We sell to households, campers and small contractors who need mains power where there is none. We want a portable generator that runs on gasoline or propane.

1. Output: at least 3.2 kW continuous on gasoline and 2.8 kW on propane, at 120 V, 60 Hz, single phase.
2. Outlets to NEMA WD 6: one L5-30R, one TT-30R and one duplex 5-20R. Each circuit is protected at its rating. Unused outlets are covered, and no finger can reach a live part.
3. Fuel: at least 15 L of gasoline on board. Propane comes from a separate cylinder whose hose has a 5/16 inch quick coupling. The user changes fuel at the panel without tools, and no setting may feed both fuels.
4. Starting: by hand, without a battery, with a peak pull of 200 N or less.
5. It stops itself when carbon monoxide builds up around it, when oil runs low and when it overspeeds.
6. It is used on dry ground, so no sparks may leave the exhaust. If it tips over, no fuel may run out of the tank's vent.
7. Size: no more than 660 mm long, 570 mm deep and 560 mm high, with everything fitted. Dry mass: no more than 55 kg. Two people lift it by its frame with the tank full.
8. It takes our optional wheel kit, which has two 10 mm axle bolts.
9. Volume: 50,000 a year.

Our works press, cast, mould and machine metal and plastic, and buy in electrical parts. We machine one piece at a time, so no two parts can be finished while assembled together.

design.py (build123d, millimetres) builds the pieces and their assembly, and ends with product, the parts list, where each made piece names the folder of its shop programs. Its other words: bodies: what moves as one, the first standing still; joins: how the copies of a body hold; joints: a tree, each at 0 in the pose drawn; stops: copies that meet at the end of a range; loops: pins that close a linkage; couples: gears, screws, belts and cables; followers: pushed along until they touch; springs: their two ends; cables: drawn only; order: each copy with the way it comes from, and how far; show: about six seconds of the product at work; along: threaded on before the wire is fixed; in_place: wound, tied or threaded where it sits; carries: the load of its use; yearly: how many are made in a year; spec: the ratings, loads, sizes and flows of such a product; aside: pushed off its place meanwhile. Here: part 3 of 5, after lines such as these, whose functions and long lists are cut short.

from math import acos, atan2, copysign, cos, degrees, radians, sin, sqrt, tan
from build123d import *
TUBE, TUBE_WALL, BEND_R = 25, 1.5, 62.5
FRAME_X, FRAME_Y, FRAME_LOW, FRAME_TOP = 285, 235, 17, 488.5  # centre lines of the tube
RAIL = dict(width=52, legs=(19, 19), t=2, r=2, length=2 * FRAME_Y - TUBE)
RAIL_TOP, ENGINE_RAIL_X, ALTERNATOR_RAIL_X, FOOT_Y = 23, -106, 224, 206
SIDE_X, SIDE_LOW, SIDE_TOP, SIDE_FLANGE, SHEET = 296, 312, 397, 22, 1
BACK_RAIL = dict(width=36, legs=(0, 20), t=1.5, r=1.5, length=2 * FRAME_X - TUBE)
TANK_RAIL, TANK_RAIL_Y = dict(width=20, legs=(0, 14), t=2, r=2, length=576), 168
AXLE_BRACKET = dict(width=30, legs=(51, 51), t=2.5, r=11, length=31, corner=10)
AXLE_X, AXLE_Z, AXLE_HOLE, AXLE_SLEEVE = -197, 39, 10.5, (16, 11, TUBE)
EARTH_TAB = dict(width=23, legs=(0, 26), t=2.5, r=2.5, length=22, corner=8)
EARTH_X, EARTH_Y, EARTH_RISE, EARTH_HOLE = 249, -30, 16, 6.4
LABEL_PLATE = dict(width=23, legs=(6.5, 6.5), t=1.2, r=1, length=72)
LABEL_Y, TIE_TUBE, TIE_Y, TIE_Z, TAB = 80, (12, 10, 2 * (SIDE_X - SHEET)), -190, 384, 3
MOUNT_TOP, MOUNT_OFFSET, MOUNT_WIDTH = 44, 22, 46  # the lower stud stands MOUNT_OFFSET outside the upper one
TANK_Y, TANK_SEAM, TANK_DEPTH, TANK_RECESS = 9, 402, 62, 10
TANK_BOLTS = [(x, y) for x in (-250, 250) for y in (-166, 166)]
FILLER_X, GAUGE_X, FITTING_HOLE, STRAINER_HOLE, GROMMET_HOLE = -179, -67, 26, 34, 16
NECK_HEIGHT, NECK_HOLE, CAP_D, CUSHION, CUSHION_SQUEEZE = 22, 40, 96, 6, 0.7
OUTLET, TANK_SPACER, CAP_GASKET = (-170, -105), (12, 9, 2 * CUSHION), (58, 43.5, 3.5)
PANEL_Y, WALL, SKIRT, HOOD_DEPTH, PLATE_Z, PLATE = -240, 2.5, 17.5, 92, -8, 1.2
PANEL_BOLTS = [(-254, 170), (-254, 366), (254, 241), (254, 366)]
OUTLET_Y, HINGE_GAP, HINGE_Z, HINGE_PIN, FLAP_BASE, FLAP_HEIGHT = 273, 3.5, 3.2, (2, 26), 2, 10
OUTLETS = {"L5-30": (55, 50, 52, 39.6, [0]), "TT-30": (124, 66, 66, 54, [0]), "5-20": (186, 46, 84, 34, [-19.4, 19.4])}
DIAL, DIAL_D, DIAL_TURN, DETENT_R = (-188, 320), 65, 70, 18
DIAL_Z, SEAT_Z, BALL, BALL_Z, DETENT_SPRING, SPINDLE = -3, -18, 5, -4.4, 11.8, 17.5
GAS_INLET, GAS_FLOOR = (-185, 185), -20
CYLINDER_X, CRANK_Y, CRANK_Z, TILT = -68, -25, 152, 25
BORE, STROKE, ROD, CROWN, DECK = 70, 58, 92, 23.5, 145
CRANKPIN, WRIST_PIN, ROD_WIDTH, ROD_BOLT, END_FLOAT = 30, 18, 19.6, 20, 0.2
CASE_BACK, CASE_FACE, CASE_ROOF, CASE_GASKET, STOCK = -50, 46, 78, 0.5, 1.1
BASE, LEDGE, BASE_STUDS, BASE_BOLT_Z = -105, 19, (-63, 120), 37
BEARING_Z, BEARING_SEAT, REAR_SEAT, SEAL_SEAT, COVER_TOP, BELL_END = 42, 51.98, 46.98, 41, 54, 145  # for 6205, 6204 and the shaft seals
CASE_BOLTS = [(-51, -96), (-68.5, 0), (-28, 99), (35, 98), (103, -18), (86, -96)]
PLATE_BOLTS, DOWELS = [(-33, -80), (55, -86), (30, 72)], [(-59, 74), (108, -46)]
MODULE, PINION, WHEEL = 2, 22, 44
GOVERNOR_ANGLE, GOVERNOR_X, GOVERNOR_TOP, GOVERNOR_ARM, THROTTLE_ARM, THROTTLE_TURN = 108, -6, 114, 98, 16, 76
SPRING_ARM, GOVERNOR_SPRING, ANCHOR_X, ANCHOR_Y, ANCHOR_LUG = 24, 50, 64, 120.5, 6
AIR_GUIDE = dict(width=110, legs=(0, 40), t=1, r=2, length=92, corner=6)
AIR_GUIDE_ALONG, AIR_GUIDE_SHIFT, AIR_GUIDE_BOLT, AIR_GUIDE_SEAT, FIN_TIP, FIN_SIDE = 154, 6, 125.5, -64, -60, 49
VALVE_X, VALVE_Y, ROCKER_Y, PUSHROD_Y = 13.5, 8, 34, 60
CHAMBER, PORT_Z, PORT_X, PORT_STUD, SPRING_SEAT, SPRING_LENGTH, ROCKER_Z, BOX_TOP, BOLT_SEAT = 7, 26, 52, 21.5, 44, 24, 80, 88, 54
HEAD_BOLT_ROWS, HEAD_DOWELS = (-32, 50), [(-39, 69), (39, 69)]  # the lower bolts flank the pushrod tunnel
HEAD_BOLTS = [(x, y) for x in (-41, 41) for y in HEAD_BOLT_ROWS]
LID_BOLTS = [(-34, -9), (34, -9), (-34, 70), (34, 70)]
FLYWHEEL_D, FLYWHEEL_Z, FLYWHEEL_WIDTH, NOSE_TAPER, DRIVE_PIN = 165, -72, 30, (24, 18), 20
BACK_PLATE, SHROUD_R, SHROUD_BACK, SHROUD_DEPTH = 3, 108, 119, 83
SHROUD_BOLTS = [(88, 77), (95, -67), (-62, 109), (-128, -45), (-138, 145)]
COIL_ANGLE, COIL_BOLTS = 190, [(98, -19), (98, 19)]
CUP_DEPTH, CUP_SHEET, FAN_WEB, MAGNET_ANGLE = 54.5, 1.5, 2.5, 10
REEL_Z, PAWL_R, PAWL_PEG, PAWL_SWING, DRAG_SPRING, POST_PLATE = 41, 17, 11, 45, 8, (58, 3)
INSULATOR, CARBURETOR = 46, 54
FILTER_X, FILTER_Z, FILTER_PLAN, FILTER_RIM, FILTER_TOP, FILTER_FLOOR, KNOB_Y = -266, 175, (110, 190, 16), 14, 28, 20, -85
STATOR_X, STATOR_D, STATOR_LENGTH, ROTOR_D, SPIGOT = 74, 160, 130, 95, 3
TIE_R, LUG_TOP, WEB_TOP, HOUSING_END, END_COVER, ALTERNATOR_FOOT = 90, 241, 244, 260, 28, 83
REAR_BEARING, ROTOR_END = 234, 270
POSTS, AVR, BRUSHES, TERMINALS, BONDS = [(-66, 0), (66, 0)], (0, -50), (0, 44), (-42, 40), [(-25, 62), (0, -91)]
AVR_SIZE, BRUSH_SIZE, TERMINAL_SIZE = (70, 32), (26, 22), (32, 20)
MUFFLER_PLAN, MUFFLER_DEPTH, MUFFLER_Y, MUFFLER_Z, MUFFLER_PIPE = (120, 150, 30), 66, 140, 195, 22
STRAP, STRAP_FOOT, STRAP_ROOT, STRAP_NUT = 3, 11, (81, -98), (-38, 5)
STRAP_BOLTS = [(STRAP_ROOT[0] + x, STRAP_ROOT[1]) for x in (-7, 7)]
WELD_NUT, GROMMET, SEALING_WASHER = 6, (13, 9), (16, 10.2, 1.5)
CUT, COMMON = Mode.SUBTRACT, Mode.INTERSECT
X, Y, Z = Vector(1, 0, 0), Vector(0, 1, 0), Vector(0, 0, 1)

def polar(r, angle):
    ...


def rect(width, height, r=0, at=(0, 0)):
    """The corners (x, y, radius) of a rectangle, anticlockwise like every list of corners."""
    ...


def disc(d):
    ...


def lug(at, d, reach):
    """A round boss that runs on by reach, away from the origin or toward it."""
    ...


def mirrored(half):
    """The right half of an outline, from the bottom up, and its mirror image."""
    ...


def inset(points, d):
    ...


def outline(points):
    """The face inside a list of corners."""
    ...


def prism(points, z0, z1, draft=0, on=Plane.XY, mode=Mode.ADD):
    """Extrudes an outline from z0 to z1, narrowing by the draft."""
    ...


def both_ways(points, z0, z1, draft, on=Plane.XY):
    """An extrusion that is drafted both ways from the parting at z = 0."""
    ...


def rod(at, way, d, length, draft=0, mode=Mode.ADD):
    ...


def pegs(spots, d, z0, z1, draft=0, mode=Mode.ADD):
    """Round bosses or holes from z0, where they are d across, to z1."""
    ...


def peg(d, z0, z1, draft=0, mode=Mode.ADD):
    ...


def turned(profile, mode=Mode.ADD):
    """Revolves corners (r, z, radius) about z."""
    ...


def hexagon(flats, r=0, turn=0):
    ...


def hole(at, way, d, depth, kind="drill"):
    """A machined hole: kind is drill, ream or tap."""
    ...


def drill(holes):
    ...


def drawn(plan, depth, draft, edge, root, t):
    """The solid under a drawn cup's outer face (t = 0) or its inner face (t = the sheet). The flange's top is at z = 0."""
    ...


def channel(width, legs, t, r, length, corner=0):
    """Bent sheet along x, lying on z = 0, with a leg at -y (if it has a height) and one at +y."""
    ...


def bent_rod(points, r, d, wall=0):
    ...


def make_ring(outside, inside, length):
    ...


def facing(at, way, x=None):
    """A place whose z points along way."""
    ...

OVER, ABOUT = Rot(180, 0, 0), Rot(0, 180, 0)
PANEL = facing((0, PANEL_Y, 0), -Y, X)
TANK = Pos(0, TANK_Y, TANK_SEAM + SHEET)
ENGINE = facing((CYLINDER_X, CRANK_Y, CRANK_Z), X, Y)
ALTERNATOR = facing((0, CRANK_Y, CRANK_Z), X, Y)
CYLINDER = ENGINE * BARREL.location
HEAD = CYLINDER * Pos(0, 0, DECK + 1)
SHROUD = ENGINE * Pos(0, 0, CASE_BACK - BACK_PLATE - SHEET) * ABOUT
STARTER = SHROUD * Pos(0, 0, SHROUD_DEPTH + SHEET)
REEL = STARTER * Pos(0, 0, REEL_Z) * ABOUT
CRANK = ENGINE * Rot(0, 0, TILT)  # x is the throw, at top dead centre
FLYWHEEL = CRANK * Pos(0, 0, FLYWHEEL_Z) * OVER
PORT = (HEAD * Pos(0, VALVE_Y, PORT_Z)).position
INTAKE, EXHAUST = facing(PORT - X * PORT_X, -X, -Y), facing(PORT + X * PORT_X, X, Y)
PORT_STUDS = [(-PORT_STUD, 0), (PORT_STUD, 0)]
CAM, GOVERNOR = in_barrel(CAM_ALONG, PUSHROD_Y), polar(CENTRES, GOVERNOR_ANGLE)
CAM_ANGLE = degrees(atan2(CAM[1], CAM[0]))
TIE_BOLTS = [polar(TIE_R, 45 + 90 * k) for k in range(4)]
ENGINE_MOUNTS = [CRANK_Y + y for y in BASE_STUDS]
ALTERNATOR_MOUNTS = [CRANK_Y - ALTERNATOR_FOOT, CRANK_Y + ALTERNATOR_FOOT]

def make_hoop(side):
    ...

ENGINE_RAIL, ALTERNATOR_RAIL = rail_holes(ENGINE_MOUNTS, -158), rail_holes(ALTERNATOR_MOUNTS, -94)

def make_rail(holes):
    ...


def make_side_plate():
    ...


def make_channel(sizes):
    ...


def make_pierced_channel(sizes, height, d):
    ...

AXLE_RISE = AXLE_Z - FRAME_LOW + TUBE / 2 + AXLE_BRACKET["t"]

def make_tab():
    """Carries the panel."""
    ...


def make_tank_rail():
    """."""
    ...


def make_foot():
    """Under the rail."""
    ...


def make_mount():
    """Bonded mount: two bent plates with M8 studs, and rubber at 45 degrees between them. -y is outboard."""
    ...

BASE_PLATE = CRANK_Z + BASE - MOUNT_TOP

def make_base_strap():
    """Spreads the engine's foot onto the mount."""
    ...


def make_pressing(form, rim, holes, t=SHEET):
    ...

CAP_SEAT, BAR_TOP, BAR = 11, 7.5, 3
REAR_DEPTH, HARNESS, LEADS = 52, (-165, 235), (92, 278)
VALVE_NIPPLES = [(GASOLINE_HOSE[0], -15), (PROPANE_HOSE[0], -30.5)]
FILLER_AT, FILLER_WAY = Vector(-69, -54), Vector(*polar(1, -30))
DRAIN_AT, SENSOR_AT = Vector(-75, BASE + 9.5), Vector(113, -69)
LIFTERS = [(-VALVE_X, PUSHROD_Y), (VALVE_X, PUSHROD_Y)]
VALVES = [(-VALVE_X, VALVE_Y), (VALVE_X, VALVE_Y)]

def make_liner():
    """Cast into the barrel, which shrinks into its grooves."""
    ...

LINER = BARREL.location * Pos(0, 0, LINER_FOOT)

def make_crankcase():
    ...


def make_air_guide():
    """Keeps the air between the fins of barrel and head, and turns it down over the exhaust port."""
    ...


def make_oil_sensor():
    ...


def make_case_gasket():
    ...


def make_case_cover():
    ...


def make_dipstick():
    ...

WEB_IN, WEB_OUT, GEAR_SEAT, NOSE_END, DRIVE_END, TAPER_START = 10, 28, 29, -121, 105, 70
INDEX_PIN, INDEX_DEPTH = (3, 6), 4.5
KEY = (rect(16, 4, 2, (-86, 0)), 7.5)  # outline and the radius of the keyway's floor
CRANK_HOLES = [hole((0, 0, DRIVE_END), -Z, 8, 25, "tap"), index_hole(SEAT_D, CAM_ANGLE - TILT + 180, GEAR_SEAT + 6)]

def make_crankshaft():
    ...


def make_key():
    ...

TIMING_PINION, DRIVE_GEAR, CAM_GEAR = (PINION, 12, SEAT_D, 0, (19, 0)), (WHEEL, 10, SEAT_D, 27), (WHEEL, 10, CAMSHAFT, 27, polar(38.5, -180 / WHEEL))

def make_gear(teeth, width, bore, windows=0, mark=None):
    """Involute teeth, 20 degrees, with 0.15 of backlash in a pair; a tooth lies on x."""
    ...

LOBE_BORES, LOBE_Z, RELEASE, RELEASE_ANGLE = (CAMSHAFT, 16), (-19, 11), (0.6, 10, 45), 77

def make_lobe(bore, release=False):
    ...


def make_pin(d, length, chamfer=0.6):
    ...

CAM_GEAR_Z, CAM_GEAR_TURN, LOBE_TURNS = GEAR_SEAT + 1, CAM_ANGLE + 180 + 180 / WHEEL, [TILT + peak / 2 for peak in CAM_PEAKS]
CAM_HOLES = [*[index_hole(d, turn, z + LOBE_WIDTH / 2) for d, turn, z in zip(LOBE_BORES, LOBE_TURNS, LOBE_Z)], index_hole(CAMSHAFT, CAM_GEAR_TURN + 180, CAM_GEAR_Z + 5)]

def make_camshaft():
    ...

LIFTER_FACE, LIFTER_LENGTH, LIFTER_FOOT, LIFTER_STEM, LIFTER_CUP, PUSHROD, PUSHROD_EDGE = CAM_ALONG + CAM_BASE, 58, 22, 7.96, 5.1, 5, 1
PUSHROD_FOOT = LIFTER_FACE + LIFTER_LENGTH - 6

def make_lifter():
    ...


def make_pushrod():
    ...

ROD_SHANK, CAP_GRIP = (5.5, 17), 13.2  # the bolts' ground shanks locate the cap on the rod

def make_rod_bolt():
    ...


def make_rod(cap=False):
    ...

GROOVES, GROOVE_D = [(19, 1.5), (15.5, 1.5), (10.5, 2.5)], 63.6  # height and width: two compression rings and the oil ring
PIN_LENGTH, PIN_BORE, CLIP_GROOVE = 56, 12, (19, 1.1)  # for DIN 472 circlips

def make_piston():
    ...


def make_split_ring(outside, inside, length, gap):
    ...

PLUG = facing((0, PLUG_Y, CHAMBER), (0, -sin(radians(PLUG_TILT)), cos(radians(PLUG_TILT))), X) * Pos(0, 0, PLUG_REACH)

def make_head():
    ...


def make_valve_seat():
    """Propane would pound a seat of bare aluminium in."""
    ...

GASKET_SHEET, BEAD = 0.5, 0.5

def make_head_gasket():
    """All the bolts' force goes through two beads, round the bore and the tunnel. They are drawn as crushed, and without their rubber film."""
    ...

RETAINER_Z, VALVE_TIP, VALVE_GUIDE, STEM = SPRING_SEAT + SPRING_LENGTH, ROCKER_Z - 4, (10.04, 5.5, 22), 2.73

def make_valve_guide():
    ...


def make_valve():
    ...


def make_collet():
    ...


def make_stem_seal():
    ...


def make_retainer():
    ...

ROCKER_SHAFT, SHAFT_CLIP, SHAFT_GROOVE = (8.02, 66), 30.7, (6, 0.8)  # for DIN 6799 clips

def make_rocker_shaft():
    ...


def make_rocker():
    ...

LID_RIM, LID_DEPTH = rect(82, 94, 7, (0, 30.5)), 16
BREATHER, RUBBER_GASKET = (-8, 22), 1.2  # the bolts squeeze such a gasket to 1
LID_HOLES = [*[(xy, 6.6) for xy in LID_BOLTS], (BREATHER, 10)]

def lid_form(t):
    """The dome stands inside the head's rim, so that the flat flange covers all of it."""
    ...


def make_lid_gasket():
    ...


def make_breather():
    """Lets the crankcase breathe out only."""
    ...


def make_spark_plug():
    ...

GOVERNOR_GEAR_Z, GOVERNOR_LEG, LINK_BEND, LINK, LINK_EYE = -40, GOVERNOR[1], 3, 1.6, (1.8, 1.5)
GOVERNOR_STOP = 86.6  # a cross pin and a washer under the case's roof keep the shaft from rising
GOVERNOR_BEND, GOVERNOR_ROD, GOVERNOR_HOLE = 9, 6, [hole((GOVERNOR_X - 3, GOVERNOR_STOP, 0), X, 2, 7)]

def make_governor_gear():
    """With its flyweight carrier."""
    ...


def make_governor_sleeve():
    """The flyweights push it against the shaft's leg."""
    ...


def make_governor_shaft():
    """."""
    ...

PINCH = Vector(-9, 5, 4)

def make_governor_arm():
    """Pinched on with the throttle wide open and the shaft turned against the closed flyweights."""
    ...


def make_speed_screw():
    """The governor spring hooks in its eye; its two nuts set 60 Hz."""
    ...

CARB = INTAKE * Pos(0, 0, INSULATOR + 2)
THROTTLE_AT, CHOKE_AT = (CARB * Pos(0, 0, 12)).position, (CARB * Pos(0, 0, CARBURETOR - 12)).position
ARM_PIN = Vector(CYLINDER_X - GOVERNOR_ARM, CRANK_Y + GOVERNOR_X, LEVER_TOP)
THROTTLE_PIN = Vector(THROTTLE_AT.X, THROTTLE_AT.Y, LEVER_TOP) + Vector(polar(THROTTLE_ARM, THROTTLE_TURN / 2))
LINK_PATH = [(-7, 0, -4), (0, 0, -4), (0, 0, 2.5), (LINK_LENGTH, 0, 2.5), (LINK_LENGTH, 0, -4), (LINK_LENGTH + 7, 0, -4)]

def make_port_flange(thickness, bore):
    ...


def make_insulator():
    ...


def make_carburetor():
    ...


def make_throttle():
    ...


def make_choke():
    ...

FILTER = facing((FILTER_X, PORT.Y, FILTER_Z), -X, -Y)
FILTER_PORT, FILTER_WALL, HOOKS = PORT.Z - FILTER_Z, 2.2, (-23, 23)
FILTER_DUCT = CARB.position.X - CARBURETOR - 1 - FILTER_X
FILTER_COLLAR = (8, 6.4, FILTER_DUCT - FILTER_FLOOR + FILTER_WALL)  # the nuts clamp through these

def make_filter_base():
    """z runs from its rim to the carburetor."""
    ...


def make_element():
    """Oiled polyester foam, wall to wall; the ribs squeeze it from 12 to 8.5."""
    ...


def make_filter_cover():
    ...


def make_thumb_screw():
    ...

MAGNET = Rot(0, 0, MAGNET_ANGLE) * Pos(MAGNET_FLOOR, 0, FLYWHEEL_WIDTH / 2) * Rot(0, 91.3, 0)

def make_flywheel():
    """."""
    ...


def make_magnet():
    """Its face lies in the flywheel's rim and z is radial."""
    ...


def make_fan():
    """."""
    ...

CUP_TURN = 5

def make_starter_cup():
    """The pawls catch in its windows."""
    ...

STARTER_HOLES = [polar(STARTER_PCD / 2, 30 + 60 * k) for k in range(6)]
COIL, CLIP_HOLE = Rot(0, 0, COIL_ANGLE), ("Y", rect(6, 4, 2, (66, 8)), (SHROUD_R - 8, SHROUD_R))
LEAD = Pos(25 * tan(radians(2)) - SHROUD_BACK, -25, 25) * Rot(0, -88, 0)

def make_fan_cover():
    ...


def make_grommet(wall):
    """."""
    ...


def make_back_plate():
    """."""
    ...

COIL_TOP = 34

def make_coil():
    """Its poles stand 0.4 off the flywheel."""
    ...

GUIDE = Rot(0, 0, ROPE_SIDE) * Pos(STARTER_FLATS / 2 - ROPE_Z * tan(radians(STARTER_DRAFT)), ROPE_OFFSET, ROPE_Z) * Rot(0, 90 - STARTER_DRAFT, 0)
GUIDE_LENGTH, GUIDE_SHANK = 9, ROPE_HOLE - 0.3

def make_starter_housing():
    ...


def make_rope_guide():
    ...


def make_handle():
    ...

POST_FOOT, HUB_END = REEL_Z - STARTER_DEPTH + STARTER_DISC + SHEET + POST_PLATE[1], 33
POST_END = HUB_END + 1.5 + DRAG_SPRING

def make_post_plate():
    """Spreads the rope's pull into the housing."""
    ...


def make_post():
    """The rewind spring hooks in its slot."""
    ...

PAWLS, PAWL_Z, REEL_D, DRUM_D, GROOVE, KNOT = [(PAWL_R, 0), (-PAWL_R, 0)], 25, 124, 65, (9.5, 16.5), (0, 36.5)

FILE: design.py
def make_reel():
    """."""
    r, drum, (low, high) = REEL_D / 2, DRUM_D / 2, GROOVE
    with BuildPart() as p:
        turned([(7.2, 10), (9.8, 10), (10, high), (drum - 2.7, high), (drum - 2.5, 0), (drum - 0.2, 0), (drum, low - 2.5), (r, low - 2.5), (r, low - 0.8), (drum, low),
                (drum, high - 0.8), (r, high), (r, high + 2.5), (10.2, high + 2.5), (9.9, HUB_END - 0.3), (7.4, HUB_END - 0.3)])
        pegs(PAWLS, 10, high + 2, PAWL_Z, 1)
        pegs(PAWLS, 5.3, high - 1, PAWL_Z, mode=CUT)
        with Locations(*[Rot(0, 0, turn) * Pos(PAWL_R, 0) * Rot(0, 0, 90 - PAWL_SWING) for turn in (0, 180)]):
            prism([(0.5, -11.5, 1), (3.5, -14.5, 1), (10, -9.7, 3), (14, -3.7), (9.5, -4.05)], high + 2, HUB_END - 1.5, 0.5)  # backs a driving pawl
        prism(rect(8, 1.4, at=(drum, 0)), 0, low - 2.6, mode=CUT)  # takes the spring's outer end
        pegs([KNOT], 5, high - 1, high + 3, mode=CUT)  # takes the rope's knot
    return p.part


def make_rewind_spring():
    """A spiral of half circles, hooked in the post and the reel."""
    first, step, halves, t = 9.6, 0.6, 32, 0.5
    with BuildPart() as p:
        with BuildSketch():
            for k in range(halves):
                side, r = (-1) ** k, first + step * (k + 0.5)
                add(Face.revolve(Edge.make_line((side * r - t / 2, 0), (side * r + t / 2, 0)), 180, Axis.Z).moved(Pos(-side * step / 2, 0)))
            add(outline(rect(first + 7, t, at=(first / 2 - 3.3, 0))))
            add(outline(rect(3.6, t, at=(first + step * halves + 1.6, 0))))
        extrude(amount=6)
    return p.part


def make_pawl():
    """."""
    with BuildPart() as p:
        prism([(-4.5, -4.5, 4), (12, -4, 10), (21.5, -2.5, 1), (21.5, 2.5, 1), (12, 4, 10), (-4.5, 4.5, 4)], 0, 7)
        peg(5, -8, 0)
        pegs([(PAWL_PEG, 0)], 4, 7, 10)
    return p.part


PEG_IN, PEG_OUT = Vector(PAWL_R, PAWL_PEG), Vector(PAWL_R, 0) + Vector(polar(PAWL_PEG, 90 - PAWL_SWING))
PLATE_LAG = degrees(atan2(PEG_OUT.Y, PEG_OUT.X) - atan2(PEG_IN.Y, PEG_IN.X))


def make_friction_plate():
    """It drags on the post, so its slots swing the pawls out when the reel turns."""
    with BuildPart() as p:
        peg(62, 0, 1.5)
        peg(10.2, 0, 1.5, mode=CUT)
        with PolarLocations((PEG_IN.length + PEG_OUT.length) / 2, 2, degrees(atan2(PEG_IN.Y, PEG_IN.X))):
            prism(rect(PEG_OUT.length - PEG_IN.length + 5.2, 4.2, 2.1), 0, 1.5, mode=CUT)
    return p.part


# ---------------------------------------------------------------- Alternator

STATOR_END, WEB = STATOR_X + STATOR_LENGTH, WEB_TOP - 6
STUD_Z, FOOT_LOW, FOOT_HIGH = ALTERNATOR_RAIL_X - WEB, MOUNT_TOP - CRANK_Z, MOUNT_TOP - CRANK_Z + 20
POST_TOP = HOUSING_END + END_COVER - 2.2


def make_stator():
    """Laminated core and the heads of its winding."""
    with BuildPart() as p:
        turned([(50, -26, 4), (72, -26, 8), (72, 0), (STATOR_D / 2, 0), (STATOR_D / 2, STATOR_LENGTH), (72, STATOR_LENGTH), (72, STATOR_LENGTH + 26, 8),
                (50, STATOR_LENGTH + 26, 4), (50, STATOR_LENGTH), (ROTOR_D / 2 + 0.5, STATOR_LENGTH), (ROTOR_D / 2 + 0.5, 0), (50, 0)])
    return p.part


def make_rotor():
    """Two wound poles, fan, taper socket and slip rings."""
    socket = CYLINDER_X + 70
    with BuildPart() as p:
        peg(ROTOR_D, STATOR_X, STATOR_END)
        prism(rect(ROTOR_D, 66), STATOR_X, STATOR_END, mode=COMMON)
        prism(rect(50, 70, 12), STATOR_X - 18, STATOR_END + 18)
        turned([(0, socket), (17, socket), (17, 12), (72, 12), (72, 14), (17, 14), (17, STATOR_X), (12.5, STATOR_X), (12.5, REAR_BEARING), (10, REAR_BEARING),
                (10, 259), (8.5, 259), (8.5, 261), (10, 261), (10, ROTOR_END), (0, ROTOR_END)])
        with PolarLocations(56, 12):
            prism(rect(30, 2), 14, 36)
        turned([(0, socket), (NOSE_TAPER[0] / 2, socket), (NOSE_TAPER[1] / 2, CYLINDER_X + DRIVE_END), (NOSE_TAPER[1] / 2, CYLINDER_X + DRIVE_END + 3),
                (4.3, CYLINDER_X + DRIVE_END + 3), (4.3, ROTOR_END), (0, ROTOR_END)], CUT)
    return p.part


SLEEVE, SLEEVE_LENGTH, SLEEVE_GAP = 0.5, 123.5, 0.4  # a split wrap that springs over the stator


def end_housing_casting():
    """z = 0 is the inner face of the web."""
    front, top, back = STATOR_END - SPIGOT - WEB - STOCK, LUG_TOP - WEB, HOUSING_END - WEB
    leg = mirrored([(15, -80), (22, -93, 5), (44, -93, 20), (69, FOOT_LOW - 1.1, 3), (95, FOOT_LOW - 1.1, 4), (95, FOOT_HIGH + 0.25, 4), (69, FOOT_HIGH + 0.25, 4), (66, -60)])
    with BuildPart() as p:
        both_ways(disc(169), front, top, 1)
        peg(166, top, back, 1)
        for at in TIE_BOLTS:
            both_ways(lug(at, 17, -10), front, top, 1)
        both_ways(leg, -27, top, 1)
        both_ways(lug(BONDS[1], 13, -10), -8, WEB_TOP - WEB, 1)
        pocket = [(25, -88, 2), (46, -88, 4), (67, -102, 2), (67, -92, 3), (63, -76, 2), (50, -72, 3), (23, -82, 2)]
        for points in (pocket, [(-x, y, r) for x, y, r in pocket][::-1]):
            prism(points, -27, 0, 1.5, mode=CUT)
        prism(rect(26.5, 13, 6, STRAP_ROOT), top, STRAP_FOOT, 2)  # carries the muffler's strap
        peg(STATOR_D - 2 * STOCK - 0.4, front, 0, 1.5, CUT)
        peg(157, back, 6, 2, CUT)
        both_ways(disc(58), -5, 11, 3)
        pegs(POSTS, 13, 6, POST_TOP - WEB, 1.5)
        peg(REAR_SEAT - 2 * STOCK, -5, 11, 2, CUT)
        pegs([polar(54, angle) for angle in (40, 205, 335)], 32, 6, 0, 3, CUT)  # air and leads
    return p.part


BLOCK_BOLTS = [(x + side * (width / 2 - 6), y) for (x, y), (width, _) in ((AVR, AVR_SIZE), (BRUSHES, BRUSH_SIZE), (TERMINALS, TERMINAL_SIZE)) for side in (-1, 1)]
OUTLEAD = facing((*polar(82.8, 155), 13.5), (*polar(1, 155), 0))
END_HOUSING_HOLES = [
    *[hole((*xy, LUG_TOP - WEB), -Z, 6.6, LUG_TOP - STATOR_END + SPIGOT + 1) for xy in TIE_BOLTS],
    *[hole((*xy, POST_TOP - WEB), -Z, 5, 11, "tap") for xy in POSTS],
    *[hole((*xy, 6), -Z, 5, 8, "tap") for xy in (*BLOCK_BOLTS, *BONDS)],
    *[hole((*xy, STRAP_FOOT), -Z, 6, 15, "tap") for xy in STRAP_BOLTS],
    *[hole((x, FOOT_LOW, STUD_Z), Y, 9, 21) for x in (-ALTERNATOR_FOOT, ALTERNATOR_FOOT)],
    hole(OUTLEAD.position, -Plane(OUTLEAD).z_dir, GROMMET[0], 6),  # the leads leave here
]


def make_end_housing():
    seat = STATOR_END - WEB
    with BuildPart() as p:
        add(end_housing_casting())
        split(bisect_by=Plane.XY.offset(seat - SPIGOT))
        split(bisect_by=Plane((0, FOOT_LOW, 0), z_dir=Y))
        peg(STATOR_D, seat - SPIGOT, seat, mode=CUT)
        peg(REAR_SEAT, -5, 11, mode=CUT)
        drill(END_HOUSING_HOLES)
    return p.part


def make_end_cover():
    with BuildPart() as p:
        turned([(0, END_COVER - 2.2), (80, END_COVER - 2.2, 4), (80.5, 0), (82.7, 0), (82.2, END_COVER, 6), (0, END_COVER)][::-1])
        for y in range(-60, 61, 10):  # vents
            width = min(sqrt(70**2 - (abs(y) + 3)**2), 54 if abs(y) < 15 else 70) - 4
            with GridLocations(width + 8, 1, 2, 1):
                prism(rect(width, 5, 2, (0, y)), END_COVER - 2.2, END_COVER, mode=CUT)
        pegs(POSTS, 5.5, END_COVER - 2.2, END_COVER, mode=CUT)
    return p.part


BLOCK_HEIGHT = 24


def make_block(width, height):
    """The voltage regulator, the terminal block or the brush holder's body."""
    with BuildPart() as p:
        prism(rect(width, height, 3), 0, BLOCK_HEIGHT)
        with GridLocations(width - 12, 1, 2, 1):
            peg(5.5, 0, BLOCK_HEIGHT, mode=CUT)
    return p.part


RING_TERMINAL, RING_REACH = 0.8, 14


def make_ring_terminal():
    """Crimped on an earth lead."""
    with BuildPart() as p:
        peg(9.5, 0, RING_TERMINAL)
        prism(rect(8, 4, at=(-6, 0)), 0, RING_TERMINAL)
        prism(rect(7, 4.6, 1, (3.5 - RING_REACH, 0)), 0, 4)
        peg(5.3, 0, RING_TERMINAL, mode=CUT)
    return p.part


def make_brush_holder():
    """."""
    with BuildPart() as p:
        add(make_block(*BRUSH_SIZE))
        prism(rect(14, 22, 2, (0, -19)), 6, BLOCK_HEIGHT + 2)
        for z in (8, 18):
            prism(rect(5, 6, at=(0, 13 - BRUSHES[1])), z, z + 6)
    return p.part


# ---------------------------------------------------------------- Muffler

MUFFLER = facing((LUG_TOP - MUFFLER_DEPTH - 1.5 * SHEET, MUFFLER_Y, MUFFLER_Z), X, Y)
MUFFLER_RIM, MUFFLER_PORT = inset(rect(*MUFFLER_PLAN), -11), (MUFFLER_Y - PORT.Y, PORT.Z - MUFFLER_Z)
MUFFLER_END, GUARD_X, GUARD_Y = MUFFLER_DEPTH + 1.5 * SHEET, 78, 35
EXHAUST_PIPE, TAIL_PIPE = [(MUFFLER_PIPE, 19.6, length) for length in (round(MUFFLER.position.X - MUFFLER_END + 19 - EXHAUST.position.X), 30)]

MUFFLER_HOLES, EXHAUST_FLANGE, PORT_GASKET = [(MUFFLER_PORT, MUFFLER_PIPE + 0.2)], (3, MUFFLER_PIPE + 0.2), (1, 19.5)
GUARD_SLOTS = [rect(6, 50, 3, (x, y)) for x in range(-60, 61, 15) for y in (-32, 32)]
GUARD_BOLTS, SHIELD_BOLTS, SHIELD_X, SHIELD_Y = [(38, -GUARD_Y), (38, GUARD_Y)], [(-39, 50), (1, 50)], -19, 93
GUARD_HOLES, SHIELD_HOLES = [(y, GUARD_X - x, 6.6) for x, y in GUARD_BOLTS], [(x - SHIELD_X, SHIELD_Y - y, 6.6) for x, y in SHIELD_BOLTS]
ARRESTER_R, ARRESTER_SCREW = MUFFLER_PIPE / 2 + 0.15, -5
TAIL_HOLE = [hole((MUFFLER_PIPE / 2, 0, TAIL_PIPE[2] + ARRESTER_SCREW), -X, 2.7, 3)]


def muffler_form(t):
    return drawn(rect(*MUFFLER_PLAN), MUFFLER_DEPTH, 2, 8, 4, t)


def make_baffle():
    with BuildPart() as p:
        prism(MUFFLER_RIM, 0, SHEET)
        pegs([(x, y) for x in range(-30, 31, 15) for y in (-54, 54)], 7, 0, SHEET, mode=CUT)
    return p.part


STRAP_TOP = Vector(MUFFLER_Y - CRANK_Y, MUFFLER_Z - CRANK_Z) + Vector(STRAP_NUT)


def make_muffler_strap():
    """Long and flat, it bends as the hot muffler grows; the slot takes up the tolerances."""
    (x, y), (u, v, _) = STRAP_ROOT, STRAP_TOP
    with BuildPart() as p:
        prism([(x - 18, y - 8, 4), (x + 13, y - 8, 4), (u + 16, v + 14, 8), (u - 8, v + 14, 8)], 0, STRAP)
        pegs(STRAP_BOLTS, 6.6, 0, STRAP, mode=CUT)
        prism(rect(10, 13, 5, (u, v)), 0, STRAP, mode=CUT)
    return p.part


def make_guard(sizes, holes, slots=()):
    with BuildPart() as p:
        channel(**sizes)
        for slot in slots:
            prism(slot, 0, sizes["t"], mode=CUT)
        for x, height, d in holes:
            rod((x, -80, height), Y, d, 160, mode=CUT)
    return p.part


def make_tail_pipe():
    with BuildPart() as p:
        add(make_ring(*TAIL_PIPE))
        drill(TAIL_HOLE)
    return p.part


def make_arrester():
    with BuildPart() as p:
        turned([(0, 16), (7, 16), (ARRESTER_R, 0), (ARRESTER_R, -10), (ARRESTER_R + 0.8, -10), (ARRESTER_R + 0.8, 0.2), (7.6, 16.8), (0, 16.8)])  # the mesh is drawn closed
        rod((0, 0, ARRESTER_SCREW), X, 3.8, MUFFLER_PIPE, mode=CUT)
    return p.part


# ---------------------------------------------------------------- Standard parts

# Coil springs: wire, outside diameter, fitted length, free length, active coils
VALVE_SPRING, GOVERNOR_COIL = (2.2, 19, SPRING_LENGTH, 30, 4), (0.9, 8, GOVERNOR_SPRING, 31, 20)
DETENT_COIL, DRAG_COIL = (0.5, 4.6, DETENT_SPRING, 16, 8), (1, 12.6, DRAG_SPRING, 14, 3)


def make_spring(wire, outside, fitted, *_):
    return make_ring(outside, outside - 2 * wire, fitted)


FLATS = {4: 7, 5: 8, 6: 10, 8: 13, 10: 14, 14: 21}


def make_flange_bolt(d, length):
    with BuildPart() as p:
        turned([(0, -length), (d / 2 - 0.5, -length), (d / 2, 0.5 - length), (d / 2, 0), (1.05 * d, 0), (1.05 * d, 0.15 * d), (0, 0.35 * d)])
        prism(hexagon(FLATS[d]), 0.1, d)
    return p.part


def make_nut(d, height, flange=0):
    with BuildPart() as p:
        prism(hexagon(FLATS[d]), 0, height)
        if flange:
            peg(flange, 0, 1.2)
        peg(d, 0, height, mode=CUT)
    return p.part


def make_pan_screw(d, length, head, height, pointed=False):
    tip = [(0.4, -length), (d / 2, 0.8 * d - length)] if pointed else [(0.4 * d, -length), (d / 2, 0.1 * d - length)]
    with BuildPart() as p:
        turned([(0, -length), *tip, (d / 2, 0), (head / 2, 0), (head / 2, height, 0.55 * height), (0, height)])
        with PolarLocations(0, 2, 0, 180):
            prism(rect(0.5 * head, 0.12 * head), height / 2, height, mode=CUT)
    return p.part


def make_socket_screw(d, length):
    with BuildPart() as p:
        turned([(0, -length), (d / 2, -length), (d / 2, 0), (0.75 * d + 0.5, 0), (0.75 * d + 0.5, d), (0, d)])
        prism(hexagon(d - 1), d / 2, d, mode=CUT)
    return p.part


def make_threaded_rod(d, length):
    with BuildPart() as p:
        turned([(0, -length), (d / 2 - 0.6, -length), (d / 2, 0.6 - length), (d / 2, 0), (0, 0)])
    return p.part


def make_lock_nut():
    with BuildPart() as p:
        add(make_nut(6, 5.2))
        turned([(3, 5.2), (4.7, 5.2), (4, 7), (3, 7)])
    return p.part


def make_insert():
    with BuildPart() as p:
        turned([(3, -8), (3.5, -8), (3.5, 0), (3, 0)])
    return p.part


def make_wing_nut():
    with BuildPart() as p:
        peg(12, 0, 7.8, 8)
        prism(mirrored([(5, 2.8), (15, 9, 2), (15, 15.6, 3), (9, 15.6, 2), (4, 7.8)]), -1.2, 1.2, on=Plane.XZ)
        peg(6, 0, 16, mode=CUT)
    return p.part


def make_clinch_nut():
    with BuildPart() as p:
        turned([(3, -0.9), (4.35, -0.9), (4.35, 0), (5.5, 0), (5.5, 4), (3, 4)])
    return p.part


# ---------------------------------------------------------------- Assembly

def at(place, spots, z, piece, turn=Location()):
    return [place * Pos(*xy, z) * turn * piece for xy in spots]


ALONG, BELOW = Plane(CYLINDER).z_dir, Plane(CYLINDER).y_dir
MOUNTS = [Pos(x, y, RAIL_TOP) * Rot(0, 0, turn) for x, ys in ((ENGINE_RAIL_X, ENGINE_MOUNTS), (ALTERNATOR_RAIL_X, ALTERNATOR_MOUNTS)) for y, turn in zip(ys, (0, 180))]
FEET = [(x, y) for x in (ENGINE_RAIL_X, ALTERNATOR_RAIL_X) for y in (-FOOT_Y, FOOT_Y)]
EARTH = facing((EARTH_X, EARTH_Y, RAIL_TOP + EARTH_RISE), X, Y)
NECK = TANK * Pos(FILLER_X, 0, TANK_DEPTH - TANK_RECESS + SHEET)
CAP = NECK * Pos(0, 0, NECK_HEIGHT - SHEET - BAR_TOP)
TANK_OUTLET = TANK * Pos(*OUTLET, -TANK_DEPTH - 2 - 2 * SHEET) * OVER
BEHIND = PANEL * Pos(0, 0, PLATE_Z - PLATE)
FLAPS = {kind: PANEL * Pos(sizes[0], OUTLET_Y, PLATE_Z) for kind, sizes in OUTLETS.items()}
HINGES = {kind: FLAPS[kind] * Pos(0, sizes[2] / 2 + HINGE_GAP, HINGE_Z) for kind, sizes in OUTLETS.items()}
ON_DIAL = PANEL * Pos(*DIAL)
ROCKERS = [HEAD * facing((x, ROCKER_Y, ROCKER_Z), X, Y) for x, _ in VALVES]
BIG_END, PISTON = CRANK * Pos(STROKE / 2, 0, 0), CYLINDER * Pos(0, 0, STROKE / 2 + ROD)
ARM = facing((CYLINDER_X, CRANK_Y + GOVERNOR_X, CRANK_Z + GOVERNOR_TOP), Z, -X)
SPRING_FOOT = (ARM * Pos(SPRING_ARM, -5, 6.5)).position
HANDLE = STARTER * GUIDE * Pos(0, 0, GUIDE_LENGTH) * Rot(0, 0, -42)
PAWL_PLACES = [REEL * Rot(0, 0, turn) * Pos(PAWL_R, 0, PAWL_Z) * Rot(0, 0, 90) for turn in (0, 180)]
TAIL = MUFFLER * Pos(-MUFFLER_PORT[0], -MUFFLER_PORT[1], MUFFLER_END - 6)
GUARD_NUTS = [MUFFLER * Pos(*xy, side * MUFFLER_END) * Rot(90 - 90 * side, 0, 0) for side in (-1, 1) for xy in (*GUARD_BOLTS, *SHIELD_BOLTS)]
ARRESTER = TAIL * Pos(0, 0, TAIL_PIPE[2])
DRAIN, SENSOR, ANCHOR = ENGINE * facing(DRAIN_AT - X, -X), ENGINE * facing(SENSOR_AT, X, Z), ENGINE * facing((0, ANCHOR_Y, -SPRING_ARM), X, Z)
AIR_GUIDE_TOP = AIR_GUIDE_SEAT - AIR_GUIDE["t"]
ON_VALVE, REGULATOR = ON_DIAL * Pos(0, 0, SEAT_Z - 2.5), PANEL * Pos(*GAS_INLET, GAS_FLOOR - WALL)
ON_COVER = BEHIND * ABOUT * Pos(0, 0, REAR_DEPTH)
# Where a hose ends: z runs out along its nipple
VENT, TANK_NIPPLE = TANK * facing((0, 24, TANK_DEPTH + 15), Y, -Z), TANK_OUTLET * Pos(0, 0, 14 + SEALING_WASHER[2])
GASOLINE_PORTS, PROPANE_PORTS = [[ON_VALVE * facing((19 * side, 0, z), X * side, -Z * side) for side in (1, -1)] for _, z in VALVE_NIPPLES]
BOWL_INLET = CARB * facing((0, -20, CARBURETOR / 2 + 8), (30, 0, 9), Y) * Pos(0, 0, 23) * Rot(0, 0, 180)
VENTURI_INLET, REGULATOR_OUTLET = CARB * facing((0, 8, CARBURETOR / 2), X + Y, Z) * Pos(0, 0, 21), REGULATOR * facing((0, 87, -44), Y, Z)
WORLD = Location()

if __name__ == "__main__":
    weld_nut, mount, nut8, nut6, gasket = make_nut(6, WELD_NUT), make_mount(), make_nut(8, 8, 17), make_nut(6, 6, 13), make_port_flange(RUBBER_GASKET, PORT_GASKET[1])
    bracket, sleeve, shell_half = make_pierced_channel(AXLE_BRACKET, AXLE_RISE, AXLE_HOLE), make_ring(*AXLE_SLEEVE), make_pressing(muffler_form, MUFFLER_RIM, MUFFLER_HOLES)
    side_plate, rocker, pawl, m3, index_pin = make_side_plate(), make_rocker(), make_pawl(), make_pan_screw(3, 10, 5.6, 2.4), make_ring(INDEX_PIN[0] + 0.04, 1.8, INDEX_PIN[1])
    oil_groove = PISTON * Pos(0, 0, GROOVES[2][0])
    assembly = Compound(children=[
        WORLD * make_hoop(-1),  # Left hoop-1
        WORLD * make_hoop(1),  # Right hoop-1
        Pos(ENGINE_RAIL_X, 0, RAIL_TOP) * Rot(0, 0, 90) * OVER * make_rail(ENGINE_RAIL),  # Engine rail-1
        Pos(ALTERNATOR_RAIL_X, 0, RAIL_TOP) * Rot(0, 0, 90) * OVER * make_rail(ALTERNATOR_RAIL),  # Alternator rail-1
        *[facing((s * SIDE_X, 0, 0), X * s, Y * s) * side_plate for s in (-1, 1)],  # Side plate
        Pos(0, FRAME_Y - 17, SIDE_TOP) * ABOUT * make_channel(BACK_RAIL),  # Back rail-1
        facing((SHEET - SIDE_X, TIE_Y, TIE_Z), X) * make_ring(*TIE_TUBE),  # Tie tube-1
        *[Pos(0, TANK_Y, SIDE_TOP - SHEET) * Rot(0, 0, turn) * Pos(0, TANK_RAIL_Y) * ABOUT * make_tank_rail() for turn in (180, 0)],  # Tank rail
        *[PANEL * Pos(x, y, -SKIRT - TAB) * Rot(0, 0, 180 * (x < 0)) * make_tab() for x, y in PANEL_BOLTS],  # Tab
        *at(Pos(0, TANK_Y), TANK_BOLTS, SIDE_TOP - SHEET - TANK_RAIL["t"], weld_nut, OVER),  # Tank nut
        *at(PANEL, PANEL_BOLTS, -SKIRT - TAB, weld_nut, OVER),  # Panel nut
        *[Pos(AXLE_X, y, AXLE_Z - AXLE_RISE) * bracket for y in (-FRAME_Y, FRAME_Y)],  # Axle bracket
        *[facing((AXLE_X, y - TUBE / 2, AXLE_Z), Y) * sleeve for y in (-FRAME_Y, FRAME_Y)],  # Axle sleeve
        Pos(EARTH_X - EARTH_TAB["width"] / 2, EARTH_Y, RAIL_TOP) * Rot(0, 0, -90) * make_pierced_channel(EARTH_TAB, EARTH_RISE, EARTH_HOLE),  # Earth tab-1
        facing((FRAME_X - TUBE / 2 - LABEL_PLATE["t"], LABEL_Y, FRAME_TOP), X, Y) * make_channel(LABEL_PLATE),  # Label plate-1
        *at(WORLD, FEET, RAIL_TOP - RAIL["t"], make_foot(), OVER),  # Foot
        *at(WORLD, FEET, RAIL_TOP, make_pan_screw(6, 16, 12, 4.6)),  # Foot screw
        *at(WORLD, FEET, RAIL_TOP - RAIL["t"] - 7, make_lock_nut(), OVER),  # Foot nut
        EARTH * Pos(0, 0, -EARTH_TAB["t"]) * OVER * make_flange_bolt(6, 28),  # Earth bolt-1
        EARTH * nut6,  # Earth nut-1
        EARTH * Pos(0, 0, 6) * make_wing_nut(),  # Wing nut-1
        *[place * mount for place in MOUNTS],  # Mount
        *[place * Pos(0, -MOUNT_OFFSET, -RAIL["t"]) * OVER * nut8 for place in MOUNTS],  # Mount nut
        *[place * Pos(0, 0, MOUNT_TOP - RAIL_TOP + rise) * nut8 for place, rise in zip(MOUNTS, [BASE_PLATE + LEDGE + 0.1] * 2 + [FOOT_HIGH - FOOT_LOW + 0.15] * 2)],  # Mount nut
        *at(WORLD, [(CYLINDER_X, y) for y in ENGINE_MOUNTS], MOUNT_TOP, make_base_strap()),  # Base strap
        *at(WORLD, [(CYLINDER_X + BASE_BOLT_Z, y) for y in ENGINE_MOUNTS], MOUNT_TOP, make_flange_bolt(8, 32), OVER),  # Base bolt
        *at(WORLD, [(CYLINDER_X + BASE_BOLT_Z, y) for y in ENGINE_MOUNTS], CRANK_Z + BASE + LEDGE + 0.1, nut8),  # Base nut

        ENGINE * make_crankcase(),  # Crankcase-1
        ENGINE * LINER * make_liner(),  # Liner-1
        ENGINE * Pos(0, 0, CASE_FACE) * make_case_gasket(),  # Case gasket-1
        ENGINE * make_case_cover(),  # Case cover-1
        *at(ENGINE, DOWELS, CASE_FACE - 7, make_pin(6, 14)),  # Dowel
        *at(CYLINDER, HEAD_DOWELS, DECK - 7, make_pin(6, 14)),  # Dowel
        *at(ENGINE, CASE_BOLTS, COVER_TOP, make_flange_bolt(8, 22)),  # Case bolt
        *[ENGINE * Pos(0, 0, z) * make_ring(52, 34.2, 15) for z in (-BEARING_Z - 15, BEARING_Z)],  # Main bearing outer
        *[ENGINE * Pos(0, 0, z) * make_ring(33.6, 25, 15) for z in (-BEARING_Z - 15, BEARING_Z)],  # Main bearing inner
        *[ENGINE * Pos(0, 0, z) * make_ring(41.25, 25, 6) for z in (-65, 59)],  # Oil seal
        ENGINE * facing(FILLER_AT, -FILLER_WAY, Z) * make_dipstick(),  # Dipstick-1
        *[place * make_ring(*SEALING_WASHER) for place in (DRAIN, TANK_OUTLET * Pos(0, 0, 8))],  # Sealing washer
        DRAIN * Pos(0, 0, SEALING_WASHER[2]) * make_flange_bolt(10, 15),  # Drain bolt-1
        SENSOR * make_oil_sensor(),  # Oil sensor-1
        CRANK * make_crankshaft(),  # Crankshaft-1
        ENGINE * Pos(0, 0, GEAR_SEAT) * Rot(0, 0, CAM_ANGLE) * make_gear(*TIMING_PINION),  # Timing pinion-1
        ENGINE * Pos(0, 0, GOVERNOR_GEAR_Z + 1) * Rot(0, 0, GOVERNOR_ANGLE) * make_gear(*DRIVE_GEAR),  # Governor drive gear-1
        BIG_END * make_rod(),  # Connecting rod-1
        BIG_END * make_rod(cap=True),  # Rod cap-1
        *[BIG_END * facing((-CAP_GRIP, y, 0), -X) * make_rod_bolt() for y in (-ROD_BOLT, ROD_BOLT)],  # Rod bolt
        PISTON * make_piston(),  # Piston-1

        PISTON * facing((-PIN_LENGTH / 2, 0, 0), X) * make_ring(WRIST_PIN - 0.02, PIN_BORE, PIN_LENGTH),  # Wrist pin-1
        *[PISTON * facing((s * (PIN_LENGTH / 2 + 0.15), 0, 0), X * s) * make_split_ring(CLIP_GROOVE[0], 15.6, 1, 5) for s in (-1, 1)],  # Circlip
        *[PISTON * Pos(0, 0, z) * Rot(0, 0, 180 * k) * make_split_ring(BORE, BORE - 5.6, width - 0.05, 0.3) for k, (z, width) in enumerate(GROOVES[:2])],  # Piston ring
        *[oil_groove * Pos(0, 0, z) * Rot(0, 0, turn) * make_split_ring(BORE, BORE - 4.6, 0.5, 0.3) for z, turn in ((0, 45), (1.95, 225))],  # Oil rail
        oil_groove * Pos(0, 0, 0.5) * Rot(0, 0, 135) * make_split_ring(BORE - 1, BORE - 5.6, 1.45, 0.1),  # Oil expander-1
        ENGINE * Pos(*CAM, 0) * make_camshaft(),  # Camshaft-1
        ENGINE * Pos(*CAM, CAM_GEAR_Z) * Rot(0, 0, CAM_GEAR_TURN) * make_gear(*CAM_GEAR),  # Cam gear-1
        ENGINE * Pos(*CAM, LOBE_Z[0]) * Rot(0, 0, LOBE_TURNS[0]) * make_lobe(LOBE_BORES[0], release=True),  # Intake cam lobe-1
        ENGINE * Pos(*CAM, LOBE_Z[1]) * Rot(0, 0, LOBE_TURNS[1]) * make_lobe(LOBE_BORES[1]),  # Cam lobe-1
        *[shaft * facing(mouth + way * INDEX_DEPTH, -way) * index_pin for shaft, holes in ((CRANK, CRANK_HOLES[1:]), (ENGINE * Pos(*CAM), CAM_HOLES)) for mouth, way, *_ in holes],  # Index pin
        *at(CYLINDER, LIFTERS, LIFTER_FACE, make_lifter()),  # Lifter
        *at(CYLINDER, LIFTERS, PUSHROD_FOOT, make_pushrod()),  # Pushrod
        CYLINDER * Pos(0, 0, DECK + GASKET_SHEET) * make_head_gasket(),  # Head gasket-1
        HEAD * make_head(),  # Head-1
        *at(HEAD, HEAD_BOLTS, BOLT_SEAT, make_flange_bolt(8, 70)),  # Head bolt
        *at(HEAD, VALVES, 32, make_valve_guide()),  # Valve guide
        *at(HEAD, VALVES, CHAMBER, make_valve_seat()),  # Valve seat
        *at(HEAD, VALVES, 0, make_valve()),  # Valve
        HEAD * Pos(*VALVES[0], 32 + VALVE_GUIDE[2]) * make_stem_seal(),  # Stem seal-1
        *at(HEAD, VALVES, SPRING_SEAT, make_spring(*VALVE_SPRING)),  # Valve spring
        *at(HEAD, VALVES, RETAINER_Z, make_retainer()),  # Retainer
        *[c for turn in (90, -90) for c in at(HEAD, VALVES, RETAINER_Z, make_collet(), Rot(0, 0, turn))],  # Collet
        HEAD * facing((0, ROCKER_Y, ROCKER_Z), X) * make_rocker_shaft(),  # Rocker shaft-1
        *[HEAD * facing((s * (SHAFT_CLIP + 0.05), ROCKER_Y, ROCKER_Z), X * s, -Z) * make_split_ring(12, SHAFT_GROOVE[0], 0.7, 5.3) for s in (-1, 1)],  # Shaft clip
        *[place * rocker for place in ROCKERS],  # Rocker
        *at(HEAD, VALVES, VALVE_TIP + 16, make_threaded_rod(5, 16)),  # Adjuster
        *at(HEAD, VALVES, ROCKER_Z + 6, make_nut(5, 2.5)),  # Adjuster nut
        HEAD * Pos(0, 0, BOX_TOP - 0.1) * make_lid_gasket(),  # Rocker cover gasket-1
        HEAD * Pos(0, 0, BOX_TOP + 1 + SHEET) * make_pressing(lid_form, LID_RIM, LID_HOLES),  # Rocker cover-1
        *at(HEAD, LID_BOLTS, BOX_TOP + 1 + SHEET, make_flange_bolt(6, 12)),  # Rocker cover bolt
        HEAD * Pos(*BREATHER, BOX_TOP + 1 + SHEET + LID_DEPTH) * make_breather(),  # Breather-1
        HEAD * PLUG * make_spark_plug(),  # Spark plug-1
        CYLINDER * facing((AIR_GUIDE_SHIFT, AIR_GUIDE_TOP, AIR_GUIDE_ALONG), Y, Z) * make_air_guide(),  # Air guide-1
        CYLINDER * facing((0, AIR_GUIDE_TOP, AIR_GUIDE_BOLT), -Y) * make_flange_bolt(6, 10),  # Air guide bolt-1

        ENGINE * Pos(*GOVERNOR, CASE_BACK) * make_pin(6, 40),  # Governor axle-1
        ENGINE * Pos(*GOVERNOR, GOVERNOR_GEAR_Z) * Rot(0, 0, GOVERNOR_ANGLE + 180 + 180 / PINION) * make_governor_gear(),  # Governor gear-1
        ENGINE * Pos(*GOVERNOR, -25) * make_governor_sleeve(),  # Governor sleeve-1
        ENGINE * make_governor_shaft(),  # Governor shaft-1
        ARM * Pos(0, 0, -4.5) * make_ring(11.2, GOVERNOR_ROD, 4),  # Governor seal-1
        ARM * make_governor_arm(),  # Governor arm-1
        ARM * facing(PINCH, Y) * make_socket_screw(4, 16),  # Pinch bolt-1
        ARM * facing(PINCH - Y * 2 * PINCH.Y, -Y) * make_nut(4, 4.6, 7.6),  # Pinch nut-1
        ENGINE * facing((GOVERNOR_X - 6, GOVERNOR_STOP, 0), X) * make_ring(2.04, 1.2, 12),  # Stop pin-1
        ENGINE * facing((GOVERNOR_X, GOVERNOR_STOP + 1, 0), Y) * make_ring(12, 6.4, 1.6),  # Governor washer-1
        ANCHOR * Pos(0, 0, GOVERNOR_X + 12.9 + GOVERNOR_SPRING) * OVER * make_speed_screw(),  # Speed screw-1
        *at(ANCHOR, [(0, 0)], ANCHOR_X + 0.35, make_nut(4, 3.2), OVER),  # Speed nut
        *at(ANCHOR, [(0, 0)], ANCHOR_X + ANCHOR_LUG - 0.35, make_nut(4, 3.2)),  # Speed nut
        facing(SPRING_FOOT, Y) * make_spring(*GOVERNOR_COIL),  # Governor spring-1
        facing(ARM_PIN, Z, THROTTLE_PIN - ARM_PIN) * bent_rod(LINK_PATH, LINK_BEND, LINK),  # Throttle link-1
        *at(INTAKE, PORT_STUDS, 135, make_threaded_rod(6, 145)),  # Intake stud
        *[INTAKE * Pos(0, 0, z - 0.1) * gasket for z in (0, INSULATOR + 1, INSULATOR + CARBURETOR + 2)],  # Intake gasket
        INTAKE * Pos(0, 0, 1) * make_insulator(),  # Insulator-1
        CARB * make_carburetor(),  # Carburetor-1
        Pos(THROTTLE_AT) * make_throttle(),  # Throttle-1
        Pos(CHOKE_AT) * make_choke(),  # Choke lever-1
        FILTER * ABOUT * make_filter_base(),  # Filter base-1
        *at(FILTER * Pos(0, FILTER_PORT), PORT_STUDS, -FILTER_DUCT, make_ring(*FILTER_COLLAR)),  # Filter collar
        *at(FILTER * Pos(0, FILTER_PORT), PORT_STUDS, FILTER_WALL - FILTER_FLOOR, nut6),  # Filter nut
        FILTER * Pos(0, KNOB_Y, 0) * make_insert(),  # Filter insert-1
        FILTER * ABOUT * Pos(0, 0, -1.5) * make_element(),  # Filter element-1
        FILTER * make_filter_cover(),  # Filter cover-1
        FILTER * Pos(0, KNOB_Y, FILTER_RIM + 1) * make_thumb_screw(),  # Thumb screw-1

        SHROUD * Pos(0, 0, -SHEET - BACK_PLATE) * make_back_plate(),  # Back plate-1
        *at(SHROUD, SHROUD_BOLTS, -SHEET - BACK_PLATE, weld_nut, OVER),  # Back plate nut
        *at(SHROUD * COIL, COIL_BOLTS, -SHEET, weld_nut),  # Back plate nut
        *at(ENGINE, PLATE_BOLTS, CASE_BACK - BACK_PLATE, make_flange_bolt(6, 12), OVER),  # Back plate bolt
        CRANK * facing((KEY[1], 0, -86), X, Z) * make_key(),  # Flywheel key-1
        FLYWHEEL * make_flywheel(),  # Flywheel-1
        FLYWHEEL * MAGNET * make_magnet(),  # Magnet-1
        FLYWHEEL * MAGNET * Pos(0, 0, 4) * make_pan_screw(5, 12, 9.5, 3.7),  # Magnet screw-1
        FLYWHEEL * Pos(0, DRIVE_PIN, FLYWHEEL_WIDTH - 9) * make_ring(5.04, 3, 14),  # Drive pin-1
        FLYWHEEL * Pos(0, 0, FLYWHEEL_WIDTH) * make_ring(28, 15, FAN_WEB),  # Flywheel washer-1
        FLYWHEEL * Pos(0, 0, FLYWHEEL_WIDTH) * make_fan(),  # Fan-1
        FLYWHEEL * Pos(0, 0, FLYWHEEL_WIDTH + FAN_WEB + CUP_DEPTH) * OVER * Rot(0, 0, CUP_TURN) * make_starter_cup(),  # Starter cup-1
        FLYWHEEL * Pos(0, 0, FLYWHEEL_WIDTH + FAN_WEB + CUP_SHEET) * make_nut(14, 12, 28),  # Flywheel nut-1
        SHROUD * Pos(0, 0, -SHEET) * COIL * make_coil(),  # Ignition coil-1
        *at(SHROUD * COIL, COIL_BOLTS, COIL_TOP - SHEET, make_flange_bolt(6, 35)),  # Coil bolt
        SHROUD * make_fan_cover(),  # Fan cover-1
        SHROUD * LEAD * make_grommet(SHEET),  # Lead grommet-1
        *at(SHROUD, SHROUD_BOLTS, 0, make_flange_bolt(6, 10)),  # Fan cover bolt
        *at(SHROUD, STARTER_HOLES[::2], SHROUD_DEPTH - SHEET, make_clinch_nut(), OVER),  # Clinch nut
        STARTER * make_starter_housing(),  # Starter housing-1
        *at(STARTER, STARTER_HOLES[::2], 0, make_flange_bolt(6, 8)),  # Starter bolt
        REEL * Pos(0, 0, POST_FOOT - POST_PLATE[1]) * make_post_plate(),  # Post plate-1
        REEL * make_post(),  # Starter post-1
        REEL * Pos(0, 0, 1) * make_rewind_spring(),  # Rewind spring-1
        REEL * make_reel(),  # Reel-1
        *[place * pawl for place in PAWL_PLACES],  # Pawl
        REEL * Pos(0, 0, HUB_END) * make_friction_plate(),  # Friction plate-1
        REEL * Pos(0, 0, HUB_END + 1.5) * make_spring(*DRAG_COIL),  # Drag spring-1
        REEL * Pos(0, 0, POST_END) * make_flange_bolt(6, 10),  # Reel bolt-1
        STARTER * GUIDE * make_rope_guide(),  # Rope guide-1
        STARTER * GUIDE * Pos(0, 0, -SHEET) * OVER * make_ring(18, GUIDE_SHANK, 0.4),  # Guide clip-1
        HANDLE * make_handle(),  # Starter handle-1

        ALTERNATOR * make_rotor(),  # Rotor-1
        ALTERNATOR * Pos(0, 0, ROTOR_END) * make_flange_bolt(8, 255),  # Rotor bolt-1
        ALTERNATOR * Pos(0, 0, STATOR_X) * make_stator(),  # Stator-1
        ALTERNATOR * Pos(0, 0, STATOR_END - SPIGOT - SLEEVE_LENGTH) * Rot(0, 0, 90) * make_split_ring(STATOR_D + 2 * SLEEVE, STATOR_D, SLEEVE_LENGTH, SLEEVE_GAP),  # Stator sleeve-1
        ALTERNATOR * Pos(0, 0, WEB) * make_end_housing(),  # End housing-1
        ALTERNATOR * Pos(0, 0, REAR_BEARING) * make_ring(47, 29.2, 14),  # Rotor bearing outer-1
        ALTERNATOR * Pos(0, 0, REAR_BEARING) * make_ring(28.6, 20, 14),  # Rotor bearing inner-1
        *at(ALTERNATOR, TIE_BOLTS, LUG_TOP, make_flange_bolt(6, 175)),  # Stator bolt
        ALTERNATOR * Pos(*AVR, WEB_TOP) * make_block(*AVR_SIZE),  # Voltage regulator-1
        ALTERNATOR * Pos(*BRUSHES, WEB_TOP) * make_brush_holder(),  # Brush holder-1
        ALTERNATOR * Pos(*TERMINALS, WEB_TOP) * make_block(*TERMINAL_SIZE),  # Terminal block-1
        *at(ALTERNATOR, BLOCK_BOLTS, WEB_TOP + BLOCK_HEIGHT, make_flange_bolt(5, 30)),  # Block bolt
        *at(ALTERNATOR, BONDS, WEB_TOP, make_ring_terminal()),  # Ring terminal
